Subject: Signal tower for our packaging machines

Hello,

We build packaging machines and need a modular signal light tower, so that operators can see a machine's state from across the hall and hear a fault. The standard tower has red, amber and clear lights with a sounder on top. We expect to need 20,000 towers a year.

Our service people change the order of the colours on site, and some customers add a fifth level later. Neither may call for rewiring or for setting anything in a module. The sounder always stays on top. A lamp must be changeable without disturbing the wiring, and machine vibration must not work a module loose.

The tower stands on a flat panel with four holes for M4 screws on a 54 mm circle and an 18 mm cable hole in the middle. We drive the screws from inside the machine. A guard rail hides the first 110 mm above the panel, so the lights must start above that. The standard tower may be 420 mm high, 80 mm across at the panel and 60 mm across the modules. Each colour should show as a band at least 40 mm high, all round.

Our controller gives 24 V AC/DC on five switched outputs, 100 mA each, with one common. The cable has six cores of 0.5 mm² and is 6.7 mm across. People tug on it inside the cabinet, and that must not reach the connections. Our stores hold 24 V LED lamps with BA15d caps, 16 x 45 mm, 45 mA. Their caps measure 6.3 to 8.0 mm from end contacts to side pins.

Machines are hosed down, so we need IP65, from -25 to +50 °C. People lean on the tower: it must take a 50 N sideways push at the top. The sounder should reach 90 dB(A) at one metre.

Regards,
Machine design, packaging division

## Design

**What the push and the hose ask for**

The 50 N push sets the structure. On a tower 374 mm high it makes 50 x 374 = 18.7 N m at the panel. At the lowest module joint, 126 mm up, 50 x 248 = 12.4 N m is left. Every joint a fitter can open must carry its share, keep out a water jet and pass up to six circuits. The currents are small: 45 mA a lamp, and 225 mA in the common with five lamps.

**Getting the lights above the rail**

A plastic base moulded in one piece up to the first module would save two joints. At 50 mm across with a 2 mm wall it would let the top move some 3 mm under the push, but its mould would be over 120 mm deep and make one height only. A sawn tube can have any length. In polycarbonate, 25 mm across with a 1.5 mm wall, it would tilt nearly 4 degrees over its 73 mm free length, and move the top about 20 mm. The same tube in aluminium 6063-T6 moves it less than 1 mm. The bending stress where it leaves the foot is 17,700 N mm / 614 mm³ = 29 MPa.

The pole is 105 mm long, which puts the first shoulder at 126 mm. Its ends are bonded 16 mm deep into a moulded foot and a moulded cup. Peak pressure in the foot's socket is 6M/(dL²) = 6 x 18,100 / (25 x 16²) = 17 MPa. Half the depth would give four times that, beyond what polycarbonate (PC) bears. A plastic liner keeps the cores off the metal.

**How high a tier must be**

The lamp hangs from the top of its tier, so that it can be reached through the open bottom once the tier is off. Counting up from the shoulder below:

- the neck of the level below takes 10 mm
- clearance takes 4.1 mm
- the lamp takes 45 mm
- the lamp contacts take 6.6 mm
- the top plate takes 2 mm.

That makes a lens 67.7 mm high, of which 10 mm is its own neck, so the tiers repeat every 57.7 mm. The skirt takes 11 mm and leaves a 46.7 mm band of lens. The lens is 50 mm across and the skirt 53 mm. Two windows between the contact pins let in finger and thumb.

**A joint that closes in a quarter of a hand's turn**

A screw thread would stop at no certain angle, so the contacts would not line up. A tie rod through the stack would mean taking everything apart to change one lamp. A bayonet fixes both height and angle.

Four lugs on each neck enter the skirt above, which then turns 25 degrees. Their spacing is uneven, so a module goes on one way only. Ramps of 0.25 mm draw the skirt down and end 0.1 mm under the lugs, so that any module turns home on any neck. At worst one lug takes the whole push, 49 mm from the opposite edge of the shoulder: 12,400 / 49 = 250 N, or 25 MPa on its 7.2 x 1.4 mm bearing face. Polycarbonate yields at 60 MPa or so. A face of 5.7 x 0.9 mm would bear 49 MPa, and 61 MPa with a fifth level. A sprung tooth rides 0.4 mm over a nose and clicks in behind it. A 1.6 x 5 screw then secures the joint against vibration.

Above the lugs sits a 43 x 1.5 O-ring in a radial groove. The gap is 1.2 mm, so the cord is squeezed by 20 per cent. A face seal would depend on how hard the joint is drawn down; this one does not. The securing screw lies below the ring, in a blind hole.

**Addressing without switches**

Plugs and leads between tiers would twist and get pinched. A selector in each module would have to be set. Instead, six bronze wire pins hang from each tier and meet up to six wire legs below. The first pin feeds the tier's own lamp. The next four come out on top one place further down, and the common keeps its place. Whatever stands at level three therefore answers to output three.

Each pin is 1.2 mm wire, pushed aside by 0.7 mm. With 15.5 mm overhanging its guide and 30 mm above it, 3EId/(a²(L+a)) gives about 2 N. The twist wipes the pin along some 4 mm of its leg. Sleeves on a guide ring protect the pins while a module is off.

**Lamps of uneven length**

The caps vary by 1.7 mm between contacts and pins, so the contacts must be long springs. Each is a leaf of 0.25 mm stainless 301 strip. It presses the shortest cap by about 0.8 mm and the longest by 2.5 mm, with roughly 1.2 and 3.7 N. A rib above the leaves ends the push.

**Sound within 100 mA**

A horn with a coil would take most of the output or more. A 35 mm piezo disc, driven through a choke on a small board, is estimated at 15 mA. A 470 ohm resistor on the board holds down the surge at switch-on. A ring under the cap shuts a cavity of 36 x 6 mm over the disc, with six ports at its foot. The disc is the highest part of a sloping deck, so water that gets under the cap runs off and out through the sound slots.

**Sealing the panel and holding the cable**

Four brass M4 inserts stand on the panel itself, so the screws clamp metal and the 1.5 mm gasket gets a fixed squeeze. Ridges of 0.3 mm press it by 20 per cent, and the insert holes are blind. A bridge across the foot's cable hole has a tab for a 3.6 mm tie, which takes a tug before it reaches the terminals.

**Making 20,000 a year**

- **Mouldings:** this volume pays for injection moulds. Lenses, skirts, the sounder's shell and the foot are PC. The base cup and the parts that hold the contacts are flame-retardant PC, and the foot cover is PC-ABS. The bayonet grooves would be undercuts inside a one-piece lens, so the skirt is a separate ring whose grooves open upward. It is welded on by ultrasound. Necks need split slides.
- **Wires:** each tower has 24 bent wires. All share one bend radius of 2.5 mm, so one wire former makes them.
- **Leaves and gasket:** the leaves are stamped from strip and the gasket is die-cut.
- **Pole:** sawn tube, turned at the ends and anodised.
- **Bought:** lamps, piezo disc, O-rings, securing screws, inserts and the six-pole terminal block.

**Order of assembly**

1. Press the inserts into the foot, stick on the gasket, bond in the pole, drop in the liner and snap on the cover.
2. Weld the terminal carrier to the cup and bond the cup on the pole.
3. Solder terminal block and contacts into their board away from the plastic, then stake the board into the carrier.
4. Build each tier's socket, ring, wires and leaves as one insert. Weld the skirt to the lens, then stake the insert in and fit the lamp.
5. Weld the sounder's skirt first, then glue in the disc and glue on the cap, as ultrasound could crack the disc. Plug in the driver board and close it in with its ring.
6. At the machine, wire and tie the cable, screw down the foot, twist on the modules and drive the securing screws.

**Check against the brief**

- **Height 420 mm:** met, 374 mm.
- **80 mm at the panel, 60 mm across the modules:** met, 70 mm and 53.7 mm over the raised mark.
- **Lights above 110 mm:** met, the first module starts at 126 mm.
- **40 mm band:** met, 46.7 mm of lens all round; how evenly it lights is to be tested, as the lamp's bulb is only some 26 mm high.
- **Panel holes and M4 screws:** met, four M4 inserts on a 54 mm circle take the screws from below, round an 18 mm hole.
- **Cable, six cores of 0.5 mm², 6.7 mm across:** met, the six clamps take 0.14 to 1.5 mm² and the tie bridge is set out for 6.7 mm.
- **Five levels, any order, no setting:** met by the wiring. A fifth level raises the push's moment by 15 per cent at the panel and by 23 per cent at the lowest lugs.
- **Lamp change without touching the wiring:** met, though the securing screw needs a key and the power must be off.
- **BA15d caps, 6.3 to 8.0 mm:** met, the leaves are pressed by 0.8 mm at the shortest and 2.5 mm at the longest.
- **100 mA per output:** met for the lamps at 45 mA; the sounder's 15 mA is to be tested. Its surge at switch-on keeps to the limit by calculation. Behind 68 ohm it could reach 34 V / 68 ohm = 0.5 A at the peak of 24 V AC, so the resistor has 470 ohm: even with the supply 10 per cent high, 37 V / 470 ohm = 79 mA, at the cost of some 7 V to the driver at 15 mA.
- **50 N push:** pole and sockets hold by calculation, even with a fifth level: 20,600 N mm / 614 mm³ = 34 MPa in the tube, which yields at some 170 MPa, and 20 MPa in the foot's socket, against some 60 MPa for PC; lugs, welds, bonds and the whole stack are to be tested. The lowest lugs bear the most: with a fifth level the worst one takes 15,300 / 49 = 312 N, or 31 MPa, about half of what makes polycarbonate yield. The play of 0.1 mm at each joint lets the top rock by about 1.3 mm.
- **IP65 and -25 to +50 °C:** to be tested.
- **Vibration and cable tug:** to be tested.
- **90 dB(A):** estimated at 92 or more, to be tested. With 68 ohm the estimate would be 98. The 470 ohm resistor leaves the driver some 17 V, at worst half of the 34 V peak, and half the voltage costs 6 dB.

The weak spot in use is the O-ring's drag. The estimated turning torque is 0.6 N m greased, but up to 2 N m dry, so the rings must be greased.

design.py (build123d, millimetres) builds the pieces and their assembly, and ends with product, the parts list, where each made piece names the folder of its shop programs. Its other words: bodies: what moves as one, the first standing still; joins: how the copies of a body hold; joints: a tree, each at 0 in the pose drawn; after: joints that move first; holds_by: the pair that keeps a setting, or hand, or load; flexible: thin and springy; stops: copies that meet at the end of a range; followers: pushed along until they touch; order: each copy with the way it comes from, and how far; show: about six seconds of the product at work; stands: false if it is held, hung or bolted down; mounted: what a wall, door or bench holds; set: formed after fitting; comes_out: pulls right out; bends: pressed aside as the other moves; limbs: a latch, tab or flap that bends as part of its piece; yearly: how many are made in a year; spec: the ratings, loads, sizes and flows of such a product; turn: leaves its place by turning; harnesses: wires and cables with their ends, holds and runs, cut to length. Part 1 of 2:

FILE: design.py
"""Modular 50 mm signal tower: pole base, three twist-lock light tiers and a piezo sounder, 24 V AC/DC."""
from math import atan2, cos, degrees, radians, sin, sqrt, tan

from build123d import *

DRAFT = 0.6
SLOPE = tan(radians(DRAFT))
WALL = 2
FRONT = -90  # the securing screws of the tiers face this way
DIRECTOR_W, DIRECTOR_H = 0.6, 0.4  # ridge that starts an ultrasonic weld and melts away in it
STUD_D, STUD_HOLE, STUD_HEAD_D, STUD_HEAD_H = 1.8, 1.9, 3, 0.7  # heat-staked studs

# Modules; heights count from the edge of the skirt
BODY_R, SKIRT_R, BAND_H = 25, 26.5, 11
PITCH, NECK_H = 57.7, 10
LENS_H = PITCH + NECK_H
MARK_AT, MARK_W, MARK_H = 13, 14.5, 0.7  # raised triangle: degrees from the screw, width, relief
INNER_R, STEP_Z = 22.25, 13  # bore above the seal
PRISMS, PRISM_DEPTH = 48, 0.45  # spread the light round the lens
KEY_AT, KEY_W, RING_KEY_AT, RING_KEY_R = 180, 2, 90, 20.5  # ribs that key carrier and guide ring

# Bayonet
NECK_R, NECK_STEP, WELL_R, PLAY = 23.4, 5.3, 20, 0.2
BORE_R = NECK_R + PLAY
LUGS = (-19, 98, 180, 270)  # uneven, so that a module goes on one way only
LUG_R, LUG_Z, LUG_H, LUG_HALF, LUG_SPLAY = 25, 2.8, 2.5, 10, 3.6
TWIST, ENTRY_PLAY, ENTRY_LEAD = 25, 1, 0.8
RAMP_H, RAMP_FROM, RAMP_TO = 0.25, -5.2, -3  # each ledge rises to its lug; places count from the middle of the locked lug
LEDGE_PLAY = 0.1  # under the locked lug, so that any module turns home on any neck
LEDGE_Z = LUG_Z - LEDGE_PLAY
TRACK_R, TRACK_Z, TRACK_TOP = LUG_R + 0.15, LEDGE_Z - RAMP_H, NECK_STEP + PLAY  # grooves in the skirt
SKIRT_ROOT_R = SKIRT_R - 1  # within the skirt's wall, where its ramps, tooth, key and triangle are rooted
TONGUE_AT, TONGUE_HALF, TONGUE_H, SLIT = 230, 12, 9.5, 2.8  # spring tongue in the back of the skirt; angles but for its height
CLICK, NOSE_FLAT, NOSE_HOLD, NOSE_LEAD = 0.4, 0.2, 40, 22  # its tooth rides this far over the nose; half flat, flank angles
SEAL_R, SEAL_Z, GROOVE_R, GROOVE_Z, GROOVE_W = 22.8, 6.9, 21.6, 6.6, 2.1  # ISO 3601 groove, 20 % squeeze
O_RING_BORE, CORD = 43, 1.5
LOCK_D, LOCK_L, LOCK_PITCH, LOCK_PILOT, LOCK_BOSS_R, LOCK_BOSS_W = 1.6, 5, 0.6, 1.35, 18.9, 3.4
LOCK_Z, LOCK_SINK_D, LOCK_R = 3.8, 3.4, 25.2  # securing screw: height, countersink, top of its head
LOCK_PAD_R, LOCK_PAD_D = BORE_R - 0.1, 2.6  # the screw draws the skirt against a pad, so the module stays centred
PILOT_L = LOCK_PAD_R - LOCK_R + LOCK_L + 0.5
SKIRT_KEY_AT, SKIRT_KEY_R, SKIRT_KEY_H = 0, 24.1, 2.5

# Contacts: level 1 feeds the module, levels 2 to 5 move down one place in each tier, the last is common
INSIDE, SPACING = 200, 40  # all that lies inside a module is turned by INSIDE
PIN_AT = [middle + k * SPACING for middle in (90, 270) for k in (-1, 0, 1)]  # two groups, with room for finger and thumb between
POLES, FEED, COMMON = len(PIN_AT), PIN_AT[0], PIN_AT[-1]
LEG_AT = PIN_AT[:4] + [COMMON]
WIRE_D, WIRE_HOLE, BEND_R = 1.2, 1.3, 2.5
CLIP_L, CLIP_T, CLIP_H, CLIP_GAP = 1.4, 1, 2, 0.3  # two lugs that are staked over each wire
PIN_R, PIN_Z, PRELOAD = 15, 5.4, 0.7  # 2 to 4 N at each contact
LEG_R, LEG_Z, LEG_TIP = PIN_R + WIRE_D - PRELOAD, 6.5, 2.5
RISER, LAMP_RISER = SPACING / 2, 33  # degrees from a contact to the upright of its wire
POST_D, POST_Y, SLOT_RADII = 2.2, 1.5, (13.5, 16.1)
RING_R, RING_Z, RING_BORE_R, WINDOW_R, WINDOW_HALF = 21.8, 22, 11.5, 20.2, 38
PIP_D, PIP_REACH = 1.2, 22.1  # four ribs that centre the ring in its bore
SLEEVE_D, SLEEVE_MOUTH, SLEEVE_DOWN, SLEEVE_UP = 5, 2.6, 11, 8  # guard the pins, and stop them before they yield
STRUT_D, STRUT_R, STRUTS = 2.7, 18, (70, 110, 250)  # the ring hangs from the socket

# Lamp and socket, IEC 60061 BA15d
CAP_D, CAP_L, CAP_PIN_D, CAP_PIN_R = 15.2, 18, 2, 8.6
CAP_SEAT, CAP_SEAT_MAX = 7, 8  # from the contacts to the bearing side of the pins; caps run from 6.3 to 8
EYELET_R, EYELET_Y = 2, 3.2
BULB_D, LAMP_L, LAMP_TWIST = 16, 45, 25
SOCKET_Z, SOCKET_R, BOSS_D, BOSS_H = 55.6, 19.85, 3.4, 3
HANGER_D, HANGERS = 2.8, ((10.3, 90), (10.3, 270), (17, 180))  # posts that are staked through the top plate: radius, angle
TUBE_BORE_R, TUBE_R, TUBE_L, SEAT_DEPTH = 7.75, 10.3, 10, 0.4
LEAF_T, LEAF_W, LEAF_END_W, LEAF_BEND, LEAF_BEND_R = 0.25, 5.2, 3.2, 8, 1.5
LEAF_FREE = 6.5  # presses the shortest cap by 0.8 mm and the longest by 2.5, with 1.2 to 3.7 N a leaf
CLAW_L, CLAW_W, CLAW_MOUTH = 1.2, 1, 1.6  # the claw's slot bites into its wire
LEAF_SHOULDER, LEAF_ROOT, LEAF_ARM, STUD_X, PAD_D, PAD_H = 1.5, 4.5, 15.5, 3, 2.9, 3.4
LEAF_Z = SOCKET_Z + WALL + PAD_H
JOG_Z = SOCKET_Z + WALL + WIRE_D / 2  # the wires lie on the socket, which sets the height of their tips

# Sounder
SOUNDER_AT = 50  # its triangle and screw stand this much further round
FLUTES, FLUTE_Z, FLUTE_W, FLUTE_R = 24, 40, 3, 23.9
COVER_Z, COVER_H, COVER_R, COVER_FILLET = 69, 6, 25.5, 2
DECK_Z, DISC_Z, DECK_FALL, CROWN_H = 64.5, 67, 0.6, 3.5  # the disc is the highest part of the deck
DISC_D, DISC_T, DISC_LAND, CERAMIC_D = 35, 0.3, 2, 25
CERAMIC_T = 0.23
CAVITY_R, PORTS, PORT_W, PORT_H = 18, 6, 3.2, 2.8  # tuned to the disc, about 2.1 kHz; the ports drain it
BOARD_R, BOARD_T, BOARD_HOLE, BOARD_STOP_R, PIN_L = 20, 1.6, 1.4, 18.8, 28
BOARD_Z = RING_Z + SLEEVE_UP
HEADER_X, HEADER_PITCH = -16.9, 2  # JST PH header for the disc's plug

# Base; heights count from its shoulder
SHOULDER_Z = 126
CUP_H, CUP_BAND, CUP_FOOT_R, CUP_WALL, CUP_FILLET = 25.5, 10, 23.2, 2.3, 1
CUP_FLOOR, CUP_RIBS, CUP_RIB_T = 3, 12, 1.3
INDEX_W, INDEX_L, INDEX_H, INDEX_DEPTH = 1, 8, 0.5, 0.4
FLANGE_T, SPIGOT_H, FLOOR_Z, CABLE_R, RIB_T = 1.5, 3, -9.5, 9, 1.5
ROW_AT, ROW_Y, ROW_PITCH, TERMINALS_R, TERMINALS_Z = 7, 4.5, 5, 18.5, -7.1  # terminal board and its row of clamps
BLOCK_FRONT, BLOCK_D, BLOCK_H, ENTRY_Z, BLOCK_PIN_D, BLOCK_HOLE, TAIL_L = 4, 8.1, 10, 4.2, 1, 1.3, 3.5
WAY_Y, WAY_D, WAY_L, GUARD_T = -5.5, 14, 19, 1.2  # the board's slot for the cable, and the collar that lines it
SEAT_R, SEAT_D, SEATS, NOTCH_W = 13.5, 4, (90, 195, 345), 2.2

# Pole and foot
POLE_D, POLE_WALL, POLE_L, POLE_CHAMFER = 25, 1.5, 105, 0.4
GRIP, BOND_LINE, HUB_WALL, LEAD_IN = 16, 0.1, 3, 0.4  # the ends are bonded and sealed in their sockets
GLUE_AT, GLUE_W, GLUE_DEPTH = 3, 3, 0.3  # groove that keys the adhesive
LINER_D, LINER_WALL, LINER_L = 21.6, 1, POLE_L - 0.6
GASKET_BORE_R, GASKET_T, SILL_T, PLATE_T = 16, 1.5, 2.5, 3.5
RIDGE_R, RIDGE_BOLT_R, RIDGE_H = 19, 4, 0.3  # sealing ridges squeeze the gasket by 20 %
FOOT_R, RIM_H, RIM_R = 33, 12, 30.5
FOOT_RIBS, FOOT_RIB_T, DRAIN_W = 8, 2.6, 3
CATCHES, CATCH_R, CATCH_Z, CATCH_ARC, CATCH_RAMP = 4, 33.5, 7.2, 12, tan(radians(35))  # the cover snaps over them
BOLT_CIRCLE, BOLT_D, BOLT_PITCH = 54, 4, 0.7  # PCD 54; the installer's four M4 screws come up through the machine's panel
INSERT_D, INSERT_L, INSERT_BOSS_D = 6, 10, 11  # the inserts stand on the panel and set the gasket's squeeze
INSERT_HOLE = INSERT_D - 0.4  # as moulded; the hot knurl melts its way in
SHROUD_R, SHROUD_Z, SHROUD_SIDE, SHROUD_RISE, SHROUD_H, SHROUD_WALL, SHROUD_FILLET = 35, 6, 10, 5.5, 19.5, 1.4, 2
COLLAR_R, BEAD = 13.5, 0.5
POLE_Z = GASKET_T + SILL_T
HUB_BORE_R = POLE_D / 2 + BOND_LINE
HUB_R, HUB_MOUTH_R, HUB_END_R = HUB_BORE_R + HUB_WALL, HUB_BORE_R + GRIP * SLOPE, HUB_BORE_R + HUB_WALL - 0.5
POLE_TOP = POLE_Z + POLE_L - SHOULDER_Z

# Control cable
CABLE_D, CORE_MM2 = 6.7, 0.5
FERRULE_Z = TERMINALS_Z + BOARD_T + ENTRY_Z + 0.8  # a rising clamp holds it at the top of the entry
BRIDGE_Y, BRIDGE_T, BRIDGE_H, BRIDGE_DRAFT = CABLE_D / 2 + 0.1, 2.6, 10, 3  # tie bridge across the foot's wire hole
TAB_W, TAB_LIP, TAB_LIP_H, TIE_SLOT_W, TIE_SLOT_H = 4.5, 1, 1.5, 2.4, 4.6  # its tab and slots, for a 3.6 mm tie
TIE_Z = GASKET_T + TAB_LIP_H + TIE_SLOT_H / 2
STUB_L, JACKET_L, TRUNK_L = 15, 30, 75  # jacket below and above the tie; loose cores in the pole, with 10 of slack
FAN_Y, FAN_Z, FAN_LEAN, FAN_LS = -2, -26, 0.3, (32, 30, 30, 32, 35, 35)  # the cores part under the shoulder; their lengths from there
KNEE_Y, KNEE_L, KNEE_PITCH = -9.5, 9.5, 1.8  # they turn in before the clamps, and go down the way side by side

# Leads of the piezo disc
LEAD_D, LEAD_AT, LEAD_SPOTS = 0.8, 150, {"ceramic": (11, DISC_T + CERAMIC_T), "brass": (13.5, DISC_T)}  # solder spots: radius, depth
DAB_AT, DAB_R, DAB_L = 105, 17.5, 15  # adhesive under the deck takes the pull off the solder
COIL_R, COIL_STEP, COIL_ZS, COIL_L = 14, 60, (60, 57, 54, 51), 90  # the slack that brings the plug out of the housing lies in one turn

UP = (Align.CENTER, Align.CENTER, Align.MIN)
DOWN = (Align.CENTER, Align.CENTER, Align.MAX)


def polar(r, angle, z=0):
    return Vector(r * cos(radians(angle)), r * sin(radians(angle)), z)


def around(angles, r=0, z=0):
    return Locations(*[Rot(0, 0, at) * Pos(r, 0, z) for at in angles])


def riser(at, z=0):
    """Upright of a wire whose leg touches its pin on +x."""
    return polar(LEG_R / cos(radians(at)), at, z)


def heading(way):
    return degrees(atan2(way.Y, way.X))


# Each leaf runs from its wire to an eyelet of the lamp
CLAWS = [riser(side * LAMP_RISER).rotate(Axis.Z, at) for side, at in ((-1, FEED), (1, COMMON))]
AIMS = [Vector(0, side * EYELET_Y) - claw for side, claw in zip((1, -1), CLAWS)]
LEAF_PLACES = [Pos(claw) * Rot(0, 0, heading(aim)) for claw, aim in zip(CLAWS, AIMS)]
LEAF_DROP = (AIMS[0].length - LEAF_ROOT - LEAF_BEND_R * tan(radians(LEAF_BEND / 2))) * tan(radians(LEAF_BEND))
LAMP_Z = LEAF_Z - LEAF_DROP - EYELET_R / cos(radians(LEAF_BEND)) + EYELET_R
SEAT_Z = LAMP_Z - CAP_SEAT - SOCKET_Z
STOP_Z, STOP_L = LAMP_Z + CAP_SEAT_MAX - CAP_SEAT + SEAT_DEPTH + LEAF_T + 0.15, 10  # rib that ends the push before the leaves yield


def turned(*points):
    """Solid of revolution from (r, z) corners; a third number rounds the corner."""
    with BuildPart() as part:
        with BuildSketch(Plane.XZ) as profile:
            Polygon(*[p[:2] for p in points], align=None)
            for r, z, radius in (p for p in points if len(p) == 3):
                fillet(profile.vertices().sort_by_distance((r, z, 0))[0], radius)
        revolve(axis=Axis.Z)
    return part.part


def sector(r0, r1, start, end, z, height, splay=0, wider=0, deeper=0):
    """Part of a ring; splay widens it at the inner radius; its far end is wider on each side, and deeper."""
    with BuildPart() as part:
        for level, grow, r in ((z, 0, r1), (z + height, degrees(wider / r0), r1 + deeper)):
            with BuildSketch(Plane.XY.offset(level)):
                with BuildLine():
                    inner = CenterArc((0, 0), r0, start - grow - splay, end - start + 2 * (grow + splay))
                    outer = CenterArc((0, 0), r, start - grow, end - start + 2 * grow)
                    Line(inner @ 0, outer @ 0)
                    Line(inner @ 1, outer @ 1)
                make_face()
            if not wider:
                return extrude(amount=height, dir=(0, 0, 1))
        loft(ruled=True)
    return part.part


def rib(r0, r1, width, z, height):
    """Drafted rib along +x, thickest at z."""
    with BuildPart() as part:
        with BuildSketch(Plane.XY.offset(z)):
            with Locations(((r0 + r1) / 2, 0)):
                Rectangle(r1 - r0, width)
        extrude(amount=height, taper=DRAFT)
    return part.part


def post(d, z, end):
    """Drafted post that stands at z and is d across at its end."""
    return turned((0, z), (d / 2 + abs(end - z) * SLOPE, z), (d / 2, end), (0, end))


def stud(z, grip, staked):
    """Stud through a piece as thick as grip (negative: downward), with its head or with the length that makes it."""
    root_r, tip_r = (STUD_HEAD_D / 2, STUD_HEAD_D / 2) if staked else (STUD_D / 2, STUD_D / 2 - 0.05)
    top = z + grip + grip / abs(grip) * STUD_HEAD_H * (STUD_HEAD_D / (root_r + tip_r)) ** 2
    return turned((0, z), (STUD_D / 2, z), (STUD_D / 2, z + grip), *[(root_r, z + grip)] * staked, (tip_r, top), (0, top))


def director(r, z, way):
    return turned((r - DIRECTOR_W / 2, z), (r + DIRECTOR_W / 2, z), (r, z + way * DIRECTOR_H))


def lock_plane(r, angle=0):
    return Plane(polar(r, angle, LOCK_Z), z_dir=polar(1, angle))


def tooth(tip_r, root_r, height, hand):
    """Half of the detent, on +x: a steep flank that holds and a gentle one that leads in. The two halves meet flank to flank."""
    depth = abs(root_r - tip_r)
    edge = CLICK / 2 / tan(radians(NOSE_HOLD)) + 0.02
    with BuildPart() as part:
        with BuildSketch():
            Polygon(*[(r, hand * y) for r, y in ((root_r, edge - depth / tan(radians(NOSE_HOLD))), (tip_r, edge), (tip_r, edge + 2 * NOSE_FLAT),
                                                  (root_r, edge + 2 * NOSE_FLAT + depth / tan(radians(NOSE_LEAD))))], align=None)
        extrude(amount=height, dir=(0, 0, 1))
    return part.part


def neck(bore0, bore1):
    """Male half of the bayonet, standing on the shoulder"""
    land, top = SEAL_R - PLAY, GROOVE_Z + GROOVE_W
    with BuildPart() as part:
        for at in LUGS:
            add(sector(SEAL_R, LUG_R, at - LUG_HALF, at + LUG_HALF, LUG_Z, LUG_H, LUG_SPLAY))
        add(turned((LUG_R + PLAY, NECK_STEP - ENTRY_LEAD - PLAY), (LUG_R + PLAY, NECK_STEP + PLAY), (LUG_R - ENTRY_LEAD - PLAY, NECK_STEP + PLAY)),
            mode=Mode.SUBTRACT)
        add(turned((bore0, 0), (NECK_R, 0), (NECK_R, NECK_STEP - LEAD_IN), (NECK_R - LEAD_IN, NECK_STEP), (land, NECK_STEP), (land, GROOVE_Z),
                   (GROOVE_R, GROOVE_Z), (GROOVE_R, top), (land, top), (land, NECK_H, 0.5), (bore1, NECK_H)))
        with around([TONGUE_AT]):  # locking nose
            add(tooth(BORE_R + CLICK + 0.05, NECK_R - 0.3, LUG_Z, 1))
        with Locations(*[lock_plane(LOCK_PAD_R, at) for at in (0, SOUNDER_AT)]):
            Cylinder(LOCK_PAD_D / 2, 0.8, align=DOWN)
    return part.part


def ramp():
    """Lies on a ledge, and draws the skirt down to the shoulder."""
    with BuildPart() as part:
        with BuildSketch(Plane.YZ):
            Polygon((RAMP_FROM, TRACK_Z), (-RAMP_FROM, TRACK_Z), (-RAMP_FROM, LEDGE_Z), (RAMP_TO, LEDGE_Z), align=None)
        extrude(amount=SKIRT_R)
        add(turned((BORE_R, TRACK_Z), (SKIRT_ROOT_R, TRACK_Z), (SKIRT_ROOT_R, LEDGE_Z), (BORE_R + 0.02, LEDGE_Z)), mode=Mode.INTERSECT)
    return part.part


def slits(turn):
    """On both sides of the tongue and under it"""
    at, half = TONGUE_AT - turn, TONGUE_HALF + SLIT / 2
    with BuildPart() as part:
        add(sector(BORE_R, SKIRT_R + 1, at - half, at + half, 0, PLAY))
        with around([at - half, at + half]):
            add(rib(BORE_R, SKIRT_R + 1, radians(SLIT) * BODY_R, 0, TONGUE_H))
    return part.part


def make_skirt(turn=0, welded=True):
    """Female half of the bayonet. The shop's moulds have no lifters, so it is a ring that is welded on"""
    mark_r, rise = SKIRT_R + MARK_H, TRACK_TOP - TRACK_Z
    with BuildPart() as skirt:
        with BuildSketch(Plane(polar(SKIRT_ROOT_R, MARK_AT), x_dir=polar(1, MARK_AT + 90), z_dir=polar(1, MARK_AT))):  # raised triangle
            Polygon((0, -1), (MARK_W / 2, BAND_H + 0.5), (-MARK_W / 2, BAND_H + 0.5), align=None)
        extrude(amount=WALL, taper=20)
        add(turned((BODY_R, 0), (mark_r, 0), (mark_r, BAND_H), (BODY_R, BAND_H)), mode=Mode.INTERSECT)
        add(turned((BORE_R + LEAD_IN, 0), (SKIRT_R, 0), (SKIRT_R, BAND_H), (TRACK_R + 0.15, BAND_H), (TRACK_R + 0.08, TRACK_TOP),
                   (BORE_R + 0.05, TRACK_TOP), (BORE_R, TRACK_Z), (BORE_R, ENTRY_LEAD)))
        for at in LUGS:  # locking groove, and entry slot with a flared mouth
            entry = (at - turn - TWIST - LUG_HALF - ENTRY_PLAY, at - turn - TWIST + LUG_HALF + ENTRY_PLAY)
            start = TONGUE_AT - turn - TWIST - 2 * ENTRY_PLAY if at == LUGS[-1] else entry[0]  # the last runs on, as the way of the nose
            add(sector(SEAL_R, TRACK_R, start, at - turn + LUG_HALF, TRACK_Z, rise, LUG_SPLAY, rise * SLOPE, rise * SLOPE), mode=Mode.SUBTRACT)
            add(sector(SEAL_R, TRACK_R, start, entry[1], 0, TRACK_Z, LUG_SPLAY), mode=Mode.SUBTRACT)
            add(sector(SEAL_R, TRACK_R, start, entry[1], ENTRY_LEAD, -ENTRY_LEAD, LUG_SPLAY, ENTRY_LEAD, 0.1), mode=Mode.SUBTRACT)
        with around([at - turn for at in LUGS]):
            add(ramp())
        with around([TONGUE_AT - turn]):
            add(tooth(BORE_R + 0.05, SKIRT_ROOT_R, TRACK_Z, -1))
        add(slits(turn), mode=Mode.SUBTRACT)
        with around([SKIRT_KEY_AT - turn]):
            add(rib(SKIRT_KEY_R, SKIRT_ROOT_R, KEY_W, TRACK_TOP, SKIRT_KEY_H))
        with Locations(lock_plane(LOCK_R + PLAY)):
            CounterSinkHole((LOCK_D + PLAY) / 2, LOCK_SINK_D / 2, LOCK_R - SEAL_R, 90)
        if not welded:  # the ridge melts into the chamfer beside it
            add(turned((TRACK_R, BAND_H - 0.6), (TRACK_R + 0.6, BAND_H), (TRACK_R, BAND_H)), mode=Mode.SUBTRACT)
            add(director(SKIRT_R - 0.1 - DIRECTOR_W / 2, BAND_H, 1))
    return skirt.part


def make_sounder_skirt(welded=True):
    return make_skirt(SOUNDER_AT, welded)


def bore(z):
    return INNER_R - (z - STEP_Z) * SLOPE


def mouth(top_r):
    """Lower end of a module: spigot for the skirt, and bore for the O-ring with its lead-in."""
    end = TRACK_TOP + 0.1
    with BuildPart() as part:
        add(turned((NECK_R, end), (TRACK_R, end), (TRACK_R + 0.1, BAND_H), (SKIRT_R, BAND_H), (BODY_R, BAND_H + SKIRT_R - BODY_R),
                   (top_r, STEP_Z), (INNER_R, STEP_Z), (SEAL_R - (BAND_H - SEAL_Z) * SLOPE, BAND_H), (SEAL_R, SEAL_Z)))
        with around([SKIRT_KEY_AT], SKIRT_KEY_R - 0.1):
            Box(WALL, KEY_W + PLAY, end + SKIRT_KEY_H, align=(Align.MIN, Align.CENTER, Align.MIN), mode=Mode.SUBTRACT)
    return part.part


def make_lens(holes=(0, SOUNDER_AT)):
    plate_z, eave = LENS_H - WALL, PITCH - 3
    with BuildPart() as lens:
        add(mouth(BODY_R))
        add(turned((INNER_R, STEP_Z), (BODY_R, STEP_Z), (BODY_R, PITCH), (WELL_R, PITCH), (bore(eave), eave)))
        with BuildSketch(Plane.XY.offset(BAND_H)):  # prisms
            Polygon(*[polar(bore(BAND_H) - 0.1 + k % 2 * PRISM_DEPTH, k * 180 / PRISMS) for k in range(2 * PRISMS)], align=None)
        extrude(amount=eave - 0.5 - BAND_H, taper=DRAFT, mode=Mode.SUBTRACT)
        with Locations((0, 0, PITCH)):
            add(neck(WELL_R, WELL_R - NECK_H * SLOPE))
        with Locations((0, 0, plate_z)):  # top plate with slots for the pins of the next module
            Cylinder(WELL_R + 1, WALL, align=UP)
        with around([INSIDE + at for at in PIN_AT]):
            add(sector(*SLOT_RADII, -4, TWIST + 5, plate_z, WALL), mode=Mode.SUBTRACT)
        with Locations(*[polar(r, INSIDE + at, LENS_H) for r, at in HANGERS]):
            CounterBoreHole(STUD_HOLE / 2, STUD_HEAD_D / 2 + 0.1, STUD_HEAD_H, WALL)
        with around([MARK_AT + TWIST], WELL_R, LENS_H):  # a tier goes on with its triangle at this line
            Box(2 * (NECK_R - WELL_R), INDEX_W, INDEX_DEPTH, align=DOWN, mode=Mode.SUBTRACT)
        with around([MARK_AT + TWIST + SOUNDER_AT], WELL_R, LENS_H):  # the sounder at this dot
            Hole(INDEX_W * 1.5, INDEX_DEPTH)
        with around([INSIDE + RING_KEY_AT]):
            add(rib(RING_KEY_R, NECK_R, KEY_W, PITCH, RING_Z - PITCH))
        with around([INSIDE + 90]):  # stop above the lamp contacts
            add(rib(-STOP_L / 2, STOP_L / 2, RIB_T, plate_z, STOP_Z - plate_z))
        with around([0, SOUNDER_AT]):  # bosses behind the screw holes
            add(rib(LOCK_BOSS_R, WELL_R + 1, LOCK_BOSS_W, plate_z, PITCH + 1.5 - plate_z))
        with Locations((0, 0, PITCH)), Locations(*[lock_plane(LOCK_PAD_R, at) for at in holes]):
            Hole(LOCK_PILOT / 2, PILOT_L)
    return lens.part


def wire_path(pin_at, riser_at, top=None):
    """Pin, jog, upright and, unless it ends at top, the leg that the next module's pin meets on +x"""
    start = [polar(PIN_R, pin_at, PIN_Z), polar(PIN_R, pin_at, JOG_Z), riser(riser_at, JOG_Z)]
    return start + ([riser(riser_at, top)] if top else leg(riser_at, PITCH + LEG_Z))


def leg(riser_at, z):
    return [riser(riser_at, z), Vector(LEG_R, -LEG_TIP, z)]


FEED_PATH = wire_path(0, -LAMP_RISER, LEAF_Z + 1.3)
THROUGH_PATH = wire_path(SPACING, RISER)
CROSS_PATH = wire_path(PIN_AT[3] - PIN_AT[2], RISER)  # from one group to the other
COMMON_PATH = wire_path(0, LAMP_RISER)
BASE_PATH = [riser(RISER, TERMINALS_Z + BOARD_T - TAIL_L)] + leg(RISER, LEG_Z)
WIRES = [(FEED_PATH, FEED), *zip((THROUGH_PATH, THROUGH_PATH, CROSS_PATH, THROUGH_PATH, COMMON_PATH), LEG_AT)]


def make_socket(staked=True):
    """Carries the wires, the leaves, the guide ring and the lamp, and hangs under the top plate"""
    post_h, ring_z = LENS_H - WALL - SOCKET_Z, RING_Z + WALL - SOCKET_Z
    clip_h = CLIP_H if staked else CLIP_H + (CLIP_H - WIRE_D) * (WIRE_HOLE - CLIP_GAP) / 2 / CLIP_T
    with BuildPart() as socket:
        add(turned((TUBE_BORE_R + 0.1, WALL), (TUBE_BORE_R, SEAT_Z), (TUBE_BORE_R + 0.07, -TUBE_L), (TUBE_R - 0.1, -TUBE_L),
                   (TUBE_R, 0, 0.5), (SOCKET_R, 0), (SOCKET_R, WALL)))
        with PolarLocations(0, 2):  # channel, seat and entry for each pin of the lamp
            reach, grow = (TUBE_BORE_R - 1, CAP_PIN_R + 0.25), TUBE_L * SLOPE
            add(sector(*reach, -LAMP_TWIST - 10, 10, SEAT_Z + SEAT_DEPTH, TUBE_L, 0, grow, grow), mode=Mode.SUBTRACT)
            add(sector(*reach, -8, 8, SEAT_Z, SEAT_DEPTH), mode=Mode.SUBTRACT)
            add(sector(*reach, -LAMP_TWIST - 10, -LAMP_TWIST + 10, SEAT_Z + SEAT_DEPTH, -TUBE_L, 0, grow, grow), mode=Mode.SUBTRACT)
        for (_, pin, upright, *_), at in WIRES:  # a boss guides each pin, a slot sets the way of its jog, and two lugs hold it down
            with around([at]), Locations(Pos(pin.X, pin.Y) * Rot(0, 0, heading(upright - pin))):
                add(post(BOSS_D, 0, -BOSS_H))
                Hole(WIRE_HOLE / 2, BOSS_H)
                with Locations((BEND_R, 0, WALL)):
                    Box(CLIP_L, WIRE_HOLE + 2 * CLIP_T, clip_h, align=UP)
                    Box(CLIP_L, WIRE_HOLE, WIRE_D if staked else clip_h, align=UP, mode=Mode.SUBTRACT)
                    Box(CLIP_L, CLIP_GAP, clip_h, align=UP, mode=Mode.SUBTRACT)
                add(rib(-0.7, BEND_R + 0.3, WIRE_HOLE + 0.1, WALL, -WALL), mode=Mode.SUBTRACT)
        with around(LEG_AT), Locations((LEG_R + (WIRE_D + POST_D) / 2 + 0.02, -POST_Y)):  # posts behind the legs
            add(post(POST_D, WALL, post_h - 0.2))
        with Locations(*[polar(*hanger) for hanger in HANGERS]):
            add(post(HANGER_D, WALL, post_h))
            add(stud(post_h, WALL - STUD_HEAD_H, staked))
        with around(STRUTS, STRUT_R):
            add(post(STRUT_D, 0, ring_z))
            add(stud(ring_z, -WALL, staked))
        for place, side in zip(LEAF_PLACES, (1, -1)):  # pad, stud and heel for each leaf
            with Locations(place * Pos(STUD_X, 0)):
                add(post(PAD_D, WALL, WALL + PAD_H))
                add(stud(WALL + PAD_H, LEAF_T, staked))
            with Locations(place * Pos(0, side * 1.35)):
                add(rib(-CLAW_L, STUD_X, 1.2, WALL, PAD_H))
    return socket.part


CLAW_EDGE = [(-CLAW_L - 0.5, CLAW_MOUTH / 2), (-CLAW_L, CLAW_MOUTH / 2), (-WIRE_D / 2, CLAW_W / 2), (WIRE_D / 2, CLAW_W / 2), (WIRE_D * 0.75, 0.2)]


def leaf_outline(tip):
    """One edge of the leaf, from the claw to the tip."""
    return [(-CLAW_L, LEAF_END_W / 2), (LEAF_SHOULDER, LEAF_W / 2), (LEAF_ROOT + 1, LEAF_W / 2), (tip, LEAF_END_W / 2)]


def make_lamp_contact():
    """Leaf spring whose claw grips a wire"""
    edge = leaf_outline(LEAF_ROOT + LEAF_ARM + 0.2)
    with BuildPart() as leaf:
        with BuildSketch(Plane.XZ):
            with BuildLine():
                root = Line((-CLAW_L, 0), (LEAF_ROOT, 0))
                bend = JernArc(root @ 1, root % 1, LEAF_BEND_R, -LEAF_BEND)
                arm = Line(bend @ 1, bend @ 1 + bend % 1 * LEAF_ARM)
                top = Line((-CLAW_L, LEAF_T), (LEAF_ROOT, LEAF_T))
                back = JernArc(top @ 1, top % 1, LEAF_BEND_R + LEAF_T, -LEAF_BEND)
                Polyline(back @ 1, back @ 1 + back % 1 * LEAF_ARM, arm @ 1)
                Line(root @ 0, top @ 0)
            make_face()
        extrude(amount=LEAF_W, both=True)
        with BuildSketch():
            Polygon(*[(x, -y) for x, y in edge], *edge[::-1], align=None)
            Polygon(*[(x, -y) for x, y in CLAW_EDGE], *CLAW_EDGE[::-1], align=None, mode=Mode.SUBTRACT)
            with Locations((STUD_X, 0)):
                Circle(STUD_HOLE / 2, mode=Mode.SUBTRACT)
        extrude(amount=LEAF_W, both=True, mode=Mode.INTERSECT)
    return leaf.part


def bent_wire(corners):
    with BuildPart() as wire:
        with BuildLine():
            FilletPolyline(*corners, radius=BEND_R)
        with BuildSketch(Plane(corners[0])):
            Circle(WIRE_D / 2)
        sweep()
    return wire.part


def make_through_wire():
    return bent_wire(THROUGH_PATH)


def make_cross_wire():
    return bent_wire(CROSS_PATH)


def make_common_wire():
    return bent_wire(COMMON_PATH)


def make_feed_wire():
    return bent_wire(FEED_PATH)


def make_base_contact():
    return bent_wire(BASE_PATH)


def make_sounder_pin():
    with BuildPart() as pin:
        Cylinder(WIRE_D / 2, PIN_L, align=UP)
    return pin.part


def make_guide_ring():
    """Guides and guards the pins of a module; finger and thumb reach the lamp through its two windows"""
    r, end_r = SLEEVE_D / 2, SLEEVE_D / 2 - SLEEVE_DOWN * SLOPE
    with BuildPart() as ring:
        add(turned((RING_BORE_R, 0), (RING_R, 0), (RING_R, WALL), (RING_BORE_R, WALL)))
        with PolarLocations(PIP_REACH - PIP_D / 2, 4, 45):
            Cone(PIP_D / 2, PIP_D / 2 - 0.2, WALL, align=UP)
        with PolarLocations(0, 2):
            add(sector(RING_BORE_R - 1, WINDOW_R, -WINDOW_HALF, WINDOW_HALF, 0, WALL), mode=Mode.SUBTRACT)
        with around([RING_KEY_AT], RING_R):
            Box(2 * (RING_R - RING_KEY_R - 0.2), KEY_W - 0.5, WALL, align=UP, mode=Mode.SUBTRACT)
        with around(STRUTS, STRUT_R):
            Hole(STUD_HOLE / 2)
        with around(PIN_AT, PIN_R):
            add(turned((0, -SLEEVE_DOWN), (end_r, -SLEEVE_DOWN), (r, 0), (end_r, SLEEVE_UP), (0, SLEEVE_UP)))
            add(turned((0, -SLEEVE_DOWN), (SLEEVE_MOUTH / 2, -SLEEVE_DOWN), (WIRE_HOLE / 2, 0), (WIRE_HOLE / 2, 1), (SLEEVE_MOUTH / 2, SLEEVE_UP),
                       (0, SLEEVE_UP)), mode=Mode.SUBTRACT)
    return ring.part


def make_sounder_housing():
    top_r = BODY_R - 0.65  # the wall leans in by its draft
    inner, gutter, crown_r = bore(DECK_Z), DISC_Z - DECK_FALL, COVER_R - WALL - BOND_LINE
    seat_r, seat_z = DISC_D / 2 + 0.15, DISC_Z - DISC_T
    with BuildPart() as housing:
        add(mouth(BODY_R - 0.02))
        add(turned((INNER_R, STEP_Z), (BODY_R - 0.02, STEP_Z), (BODY_R - 0.35, FLUTE_Z), (top_r, COVER_Z), (crown_r, COVER_Z),
                   (crown_r - 0.07, COVER_Z + CROWN_H), (inner + 0.07, COVER_Z + CROWN_H), (inner, gutter),
                   (CAVITY_R, DISC_Z), (seat_r, DISC_Z), (seat_r, seat_z), (DISC_D / 2 - DISC_LAND, seat_z),  # deck and seat
                   (DISC_D / 2 - DISC_LAND, DECK_Z), (inner, DECK_Z, 0.5)))
        with around([INSIDE + RING_KEY_AT]):
            add(rib(RING_KEY_R, NECK_R, KEY_W + 0.15, DECK_Z, RING_Z - DECK_Z))
        with PolarLocations(0, 3, INSIDE + RING_KEY_AT + 60):  # seats for the guide ring, and stops over the board
            add(rib(BOARD_R - 0.2, NECK_R, KEY_W, DECK_Z, RING_Z + WALL - DECK_Z))
            add(rib(BOARD_STOP_R - 0.4, NECK_R, KEY_W, DECK_Z, BOARD_Z + BOARD_T + 0.1 - DECK_Z))
        for z, r, top in ((FLUTE_Z, FLUTE_R, gutter), (gutter, inner - 1, COVER_Z + COVER_H)):  # grooves, then sound slots
            with BuildSketch(Plane.XY.offset(z)):
                with PolarLocations(r, FLUTES, SOUNDER_AT):
                    Rectangle(SKIRT_R - r, FLUTE_W + 2 * (z - FLUTE_Z) * SLOPE, align=(Align.MIN, Align.CENTER))
            extrude(amount=top - z, taper=-DRAFT, mode=Mode.SUBTRACT)
    return housing.part


def make_sounder_cap():
    inner, under, foot = COVER_R - WALL, COVER_H - WALL, DISC_Z - COVER_Z + BOND_LINE
    with BuildPart() as cap:
        add(turned((inner, 0), (COVER_R, 0), (COVER_R - COVER_H * SLOPE, COVER_H, COVER_FILLET), (0, COVER_H), (0, under),
                   (CAVITY_R - 0.1, under, 0.3), (CAVITY_R, foot), (CAVITY_R + 1.3, foot), (CAVITY_R + 1.4, under, 0.3),
                   (inner - 0.08, under, 0.4)))
        with PolarLocations(0, PORTS):
            add(rib(CAVITY_R - 1, CAVITY_R + WALL, PORT_W, foot - 1, PORT_H + 1 - BOND_LINE), mode=Mode.SUBTRACT)
        with Locations((0, CAVITY_R + 0.65, foot)):  # pocket for the gate
            Cylinder(2, 0.5, align=UP, mode=Mode.SUBTRACT)
    return cap.part


def make_board():
    with BuildPart() as board:
        Cylinder(BOARD_R, BOARD_T, align=UP)
        with around([FEED, COMMON], PIN_R):
            Hole(BOARD_HOLE / 2)
    return board.part


CLAMP_X = [((k + 1) % POLES - (POLES - 1) / 2) * -ROW_PITCH for k in range(POLES)]  # as PIN_AT; the common is at one end
CONTACT_HOLES = [riser(RISER).rotate(Axis.Z, at - ROW_AT) for at in PIN_AT]


def terminal_board_outline():
    with BuildSketch() as outline:
        Circle(TERMINALS_R)
        with around([at - ROW_AT for at in PIN_AT]), Locations((WELL_R, -POST_Y)):  # the carrier's ribs key it
            SlotOverall(2 * (WELL_R - LEG_R + 0.1), NOTCH_W, mode=Mode.SUBTRACT)
        with Locations((0, WAY_Y)):
            SlotOverall(WAY_L, WAY_D, mode=Mode.SUBTRACT)
        with around(SEATS, SEAT_R):
            Circle(STUD_HOLE / 2, mode=Mode.SUBTRACT)
    return outline.sketch


def make_terminal_board():
    """Joins the six clamps to the six base contacts"""
    with BuildPart() as board:
        extrude(terminal_board_outline(), BOARD_T)
        with Locations(*CONTACT_HOLES):
            Hole(BOARD_HOLE / 2)
        with Locations(*[(x, ROW_Y) for x in CLAMP_X]):
            Hole(BLOCK_HOLE / 2)
    return board.part


def oval(inset, z, end):
    """Drafted boss in the shape of the board's slot, smaller by inset at z."""
    with BuildPart() as part:
        with BuildSketch(Plane.XY.offset(z)):
            SlotOverall(WAY_L - 2 * inset, WAY_D - 2 * inset)
        extrude(amount=end - z, taper=DRAFT)
    return part.part


def make_carrier(holes=(0, SOUNDER_AT), fitted=True):
    """Neck of the base, with the terminal board in its well"""
    spigot_r, spigot_z, outer_r, under = BODY_R - CUP_WALL - 0.15, -FLANGE_T - SPIGOT_H, WELL_R + WALL, FLOOR_Z - WALL
    lip_z = TERMINALS_Z + BOARD_T - PLAY
    with BuildPart() as carrier:
        add(neck(WELL_R, WELL_R + NECK_H * SLOPE))
        add(turned((WELL_R, 0), (WELL_R + FLOOR_Z * SLOPE, FLOOR_Z, 0.5), (0, FLOOR_Z), (0, under), (outer_r - 0.1, under, 1),
                   (outer_r, spigot_z - 1), (spigot_r, spigot_z), (spigot_r, -FLANGE_T), (BODY_R, -FLANGE_T), (BODY_R, 0)))
        with around([KEY_AT], outer_r, -FLANGE_T):
            Box(WALL, KEY_W + 0.2, 2 * SPIGOT_H, align=(Align.MIN, Align.CENTER, Align.MAX), mode=Mode.SUBTRACT)
        with around([0, SOUNDER_AT]):  # bosses behind the screw holes
            add(rib(LOCK_BOSS_R - 0.1, WELL_R + 1, LOCK_BOSS_W + 0.4, FLOOR_Z, LEG_Z - FLOOR_Z))
        with around([INSIDE + at for at in PIN_AT]), Locations((0, -POST_Y)):  # ribs behind the contact legs
            add(rib(LEG_R + WIRE_D / 2 - (LEG_Z - FLOOR_Z) * SLOPE, WELL_R + 1, RIB_T, FLOOR_Z, LEG_Z + 1 - FLOOR_Z))
        with around([INSIDE + ROW_AT]):
            with around(SEATS, SEAT_R):
                add(post(SEAT_D, FLOOR_Z, TERMINALS_Z))
                add(stud(TERMINALS_Z, BOARD_T, fitted))
            with Locations((0, WAY_Y)):  # way for the cable: a collar with round lips keeps the cores off the board's cut edge
                add(oval(PLAY, FLOOR_Z, lip_z))
                add(oval(PLAY + GUARD_T, lip_z, under), mode=Mode.SUBTRACT)
            lower, *_, upper = carrier.edges(Select.LAST).group_by(Axis.Z)
            fillet(lower + upper, 0.8)
        with Locations(*[lock_plane(LOCK_PAD_R, at) for at in holes]):
            Hole(LOCK_PILOT / 2, PILOT_L)
        if not fitted:
            add(director(BODY_R - CUP_WALL / 2, -FLANGE_T, -1))
    return carrier.part


def pocket(r0, r1, count, rib_t, boss_d=0, drain=0):
    """Room with round corners between a rib on +x and the next; a boss may stand on the first, and a drain lead out."""
    with BuildSketch() as room:
        Circle(r1)
        Circle(r0, mode=Mode.SUBTRACT)
        Polygon((0, 0), polar(2 * r1, 0), polar(2 * r1, 360 / count), align=None, mode=Mode.INTERSECT)
        with around([0, 360 / count], r1):
            Rectangle(2 * r1, rib_t, mode=Mode.SUBTRACT)
        if boss_d:
            with Locations((BOLT_CIRCLE / 2, 0)):
                Circle(boss_d / 2, mode=Mode.SUBTRACT)
        fillet(room.vertices(), 1)
        if drain:
            with around([210 / count], r1):
                Rectangle(2 * (SHROUD_R - r1), drain)
    return room.sketch


def make_base_cup():
    seat, end, floor, band_r = POLE_TOP, POLE_TOP - GRIP, CUP_FLOOR - CUP_H, BODY_R - CUP_BAND * SLOPE
    rib_z, wall_r, rim_r = FLOOR_Z - WALL - 0.5, band_r - CUP_WALL - 0.3, BODY_R - CUP_WALL
    with BuildPart() as room:  # between two ribs
        for z, r0, r1, rib_t in ((floor, HUB_R, CUP_FOOT_R - WALL, CUP_RIB_T + 0.3), (rib_z + 0.1, HUB_R - 0.2, wall_r - 0.1, CUP_RIB_T)):
            with BuildSketch(Plane.XY.offset(z)):
                add(pocket(r0, r1, CUP_RIBS, rib_t))
        loft(ruled=True)
    with BuildPart() as cup:
        add(turned((BODY_R, -FLANGE_T), (band_r, -CUP_BAND), (CUP_FOOT_R, -CUP_H, CUP_FILLET), (HUB_R, -CUP_H, 1),
                   (HUB_END_R, end), (HUB_MOUTH_R + LEAD_IN, end), (HUB_MOUTH_R, end + LEAD_IN), (HUB_BORE_R, seat),  # pole socket
                   (CABLE_R, seat), (CABLE_R, seat + WALL, 0.5), (HUB_BORE_R, seat + WALL, 1), (HUB_BORE_R + 0.5, rib_z), (wall_r, rib_z),
                   (band_r - CUP_WALL, -CUP_BAND), (rim_r, -FLANGE_T - LEAD_IN), (rim_r + LEAD_IN, -FLANGE_T)))  # the chamfer takes the weld's flash
        with PolarLocations(0, CUP_RIBS):
            add(room.part, mode=Mode.SUBTRACT)
        with around([KEY_AT]):
            add(rib(WELL_R + WALL + 0.05, NECK_R, KEY_W, rib_z, -rib_z - FLANGE_T - LEAD_IN))
        with around([MARK_AT + TWIST]):  # index line
            add(rib(BODY_R - 1, BODY_R + INDEX_H, INDEX_W, -FLANGE_T, FLANGE_T - INDEX_L))
    return cup.part


def make_pole():
    r, c = POLE_D / 2, POLE_CHAMFER
    end = [(r - POLE_WALL, 0), (r - c, 0), (r, c), (r, GLUE_AT), (r - GLUE_DEPTH, GLUE_AT), (r - GLUE_DEPTH, GLUE_AT + GLUE_W), (r, GLUE_AT + GLUE_W)]
    return turned(*end, *[(x, POLE_L - z) for x, z in end[::-1]])


def make_liner():
    with BuildPart() as liner:
        Cylinder(LINER_D / 2, LINER_L, align=UP)
        Hole(LINER_D / 2 - LINER_WALL)
    return liner.part


def ridge(r):
    return turned((r - 0.6, 0), (r - 0.3, -RIDGE_H), (r + 0.3, -RIDGE_H), (r + 0.6, 0))


def foot_rooms():
    """Between the ribs, on both sides of each bolt"""
    with BuildPart() as pair:
        for z, grow in ((PLATE_T, 0), (SILL_T + GRIP, 0.25)):
            with BuildSketch(Plane.XY.offset(z)):
                add(pocket(HUB_R - grow, RIM_R + grow, FOOT_RIBS, FOOT_RIB_T - 2 * grow, INSERT_BOSS_D - 2 * grow, DRAIN_W + 8 * grow))
        loft(ruled=True)
        mirror(about=Plane.XZ)
    with BuildPart() as rooms, PolarLocations(0, 4, 45):
        add(pair.part)
    return rooms.part


def bridge_wall():
    """Stands beside the cable, and inside the liner."""
    with BuildPart() as wall:
        with BuildSketch(Plane.YZ) as section:
            with Locations((BRIDGE_Y, 0)):
                Trapezoid(BRIDGE_T, BRIDGE_H, 90 - BRIDGE_DRAFT, align=Align.MIN)
            fillet(section.vertices(), 0.5)
        extrude(amount=HUB_R, both=True)
        Cone(CABLE_R + 0.6, CABLE_R - 0.4, BRIDGE_H, align=UP, mode=Mode.INTERSECT)
    return wall.part


def tie_bridge():
    """A looped tie slides up the cable and over the lip of the tab between two slots, and is pulled tight from below"""
    with BuildPart() as bridge:
        add(bridge_wall())
        with Locations((0, BRIDGE_Y + BRIDGE_T)):
            Box(TAB_W - 0.5, 2 * TAB_LIP, TAB_LIP_H, align=UP)
        with BuildSketch(Plane.XZ) as slots:
            with GridLocations(TAB_W + TIE_SLOT_W, 0, 2, 1):
                Trapezoid(TIE_SLOT_W, TAB_LIP_H + TIE_SLOT_H, 90 - DRAFT, align=(Align.CENTER, Align.MIN))
            fillet(slots.vertices().group_by(Axis.Y)[-1], 0.5)
        extrude(amount=-CABLE_R, mode=Mode.SUBTRACT)
    return bridge.part


def make_foot():
    top, root = SILL_T + GRIP, FOOT_R - 0.3
    with BuildPart() as catch:
        with BuildSketch(Plane.XZ):
            Polygon((root, CATCH_Z - (CATCH_R - root) / CATCH_RAMP), (CATCH_R, CATCH_Z), (root, RIM_H - 1), align=None)
        revolve(axis=Axis.Z, revolution_arc=CATCH_ARC)
    with BuildPart() as foot:
        add(turned((CABLE_R, 0), (FOOT_R - 0.1, 0), (FOOT_R, CATCH_Z), (FOOT_R - 0.1, RIM_H), (RIM_R + 1, RIM_H + 1.5), (HUB_END_R - 0.5, top),
                   (HUB_MOUTH_R + LEAD_IN, top), (HUB_MOUTH_R, top - LEAD_IN), (HUB_BORE_R, SILL_T), (CABLE_R, SILL_T, 0.5)))
        add(foot_rooms(), mode=Mode.SUBTRACT)
        with PolarLocations(0, CATCHES, -CATCH_ARC / 2):
            add(catch.part)
        add(ridge(RIDGE_R))
        add(tie_bridge())
        with Locations((-HUB_BORE_R, 0)):  # gate pad
            Cylinder(RIB_T, RIDGE_H, align=DOWN)
        with PolarLocations(BOLT_CIRCLE / 2, 4, 45):
            add(ridge(RIDGE_BOLT_R))
            add(post(INSERT_HOLE - 2 * RIM_H * SLOPE, 0, RIM_H), mode=Mode.SUBTRACT)
    return foot.part


def make_foot_cover():
    inner, seat = SHROUD_R - SHROUD_WALL, POLE_Z + GRIP - SHROUD_Z
    crest, bore_r = GASKET_T + CATCH_Z - SHROUD_Z - (CATCH_R - inner + BEAD) / CATCH_RAMP, POLE_D / 2 + 0.1
    return turned((SHROUD_R, 0), (SHROUD_R - 0.15, SHROUD_SIDE, SHROUD_FILLET), (COLLAR_R + 0.2, SHROUD_SIDE + SHROUD_RISE, 2),
                  (COLLAR_R, SHROUD_H), (bore_r, SHROUD_H), (bore_r + 0.06, seat), (HUB_END_R + 0.1, seat),
                  (inner - 0.1, SHROUD_SIDE - SHROUD_WALL + 0.4, 0.5),
                  (inner, crest + BEAD / CATCH_RAMP), (inner - BEAD, crest), (inner - BEAD, crest - 0.5), (inner, 0))  # snap bead


def make_gasket():
    with BuildPart() as gasket:
        Cylinder(FOOT_R, GASKET_T, align=UP)
        Hole(GASKET_BORE_R)
        with PolarLocations(BOLT_CIRCLE / 2, 4, 45):
            Hole(INSERT_D / 2)
    return gasket.part

# Bought parts
def make_lamp():
    with BuildPart() as lamp:
        add(turned((0, -1.2), (CAP_D / 2, -1.2, 1), (CAP_D / 2, -CAP_L), (BULB_D / 2, -CAP_L - 1), (BULB_D / 2, -LAMP_L, 2), (0, -LAMP_L)))
        with Locations((0, EYELET_Y, -EYELET_R), (0, -EYELET_Y, -EYELET_R)):
            Sphere(EYELET_R)
        with Locations((0, 0, CAP_PIN_D / 2 - CAP_SEAT)):
            Cylinder(CAP_PIN_D / 2, 2 * CAP_PIN_R - 0.2, rotation=(0, 90, 0))
    return lamp.part


def make_piezo_disc():
    with BuildPart() as disc:
        Cylinder(DISC_D / 2, DISC_T, align=DOWN)
        Cylinder(CERAMIC_D / 2, DISC_T + CERAMIC_T, align=DOWN)
    return disc.part


def make_o_ring():
    with BuildPart() as ring:
        Torus((O_RING_BORE + CORD) / 2, CORD / 2)
    return ring.part


def make_securing_screw():
    head_r = LOCK_SINK_D / 2 - PLAY
    with BuildPart() as screw:
        add(turned((0, 0), (head_r, 0), (LOCK_D / 2, LOCK_D / 2 - head_r), (LOCK_D / 2, -LOCK_L), (0, -LOCK_L)))
        with BuildSketch():
            RegularPolygon(0.6, 6)
        extrude(amount=-0.8, mode=Mode.SUBTRACT)
    return screw.part


def make_terminal_clamps():
    """Cage, screw and solder pin of each pole as one"""
    with BuildPart() as clamps, Locations(*[(x, 0) for x in CLAMP_X]):
        with Locations((0, 0, ENTRY_Z)):
            Box(4, 4.8, 5)
            Box(2.8, 4.8, 3, mode=Mode.SUBTRACT)
        with Locations((0, 0, ENTRY_Z + 2.5)):
            Cylinder(1.9, 3, align=UP)
        with Locations((0, 0, ENTRY_Z + 5.5)):
            Box(4, 0.7, 1.6, mode=Mode.SUBTRACT)
        with Locations((0, 0, -TAIL_L)):
            Cylinder(BLOCK_PIN_D / 2, TAIL_L + ENTRY_Z - 2, align=UP)
    return clamps.part


def make_terminal_housing():
    with BuildPart() as housing:
        with Locations((0, -BLOCK_FRONT)):
            Box(POLES * ROW_PITCH, BLOCK_D, BLOCK_H, align=(Align.CENTER, Align.MIN, Align.MIN))
        with Locations(*[(x, 0) for x in CLAMP_X]):
            with Locations((0, -BLOCK_FRONT, ENTRY_Z)):
                Box(4, BLOCK_FRONT + 2.4, 5, align=(Align.CENTER, Align.MIN, Align.CENTER), mode=Mode.SUBTRACT)
            with Locations((0, 0, BLOCK_H)):
                CounterBoreHole(BLOCK_PIN_D / 2, 2, BLOCK_H - ENTRY_Z)
    return housing.part


def make_foot_insert():
    """The knurl is as wide as the collar; its crests, sunk in the foot, aren't drawn"""
    with BuildPart() as insert:
        add(turned((0, 0), (INSERT_D / 2, 0), (INSERT_D / 2, GASKET_T), (INSERT_HOLE / 2, GASKET_T),
                   (INSERT_HOLE / 2 - (INSERT_L - GASKET_T) * SLOPE, INSERT_L), (0, INSERT_L)))
        Hole(BOLT_D / 2)
    return insert.part


# Places: the base, then each level on the one below
LEVELS = [Location((0, 0, SHOULDER_Z + n * PITCH), (0, 0, FRONT)) for n in range(4)]
BASE, SOUNDER = LEVELS[0], LEVELS[3] * Rot(0, 0, SOUNDER_AT)
INSIDES = [level * Rot(0, 0, INSIDE) for level in LEVELS]
TIERS = INSIDES[:3]
ROW = INSIDES[0] * Rot(0, 0, ROW_AT)
CLAMPS = ROW * Pos(0, ROW_Y, TERMINALS_Z + BOARD_T)
LOCKS = [module * lock_plane(LOCK_R).location for module in LEVELS[:3] + [SOUNDER]]
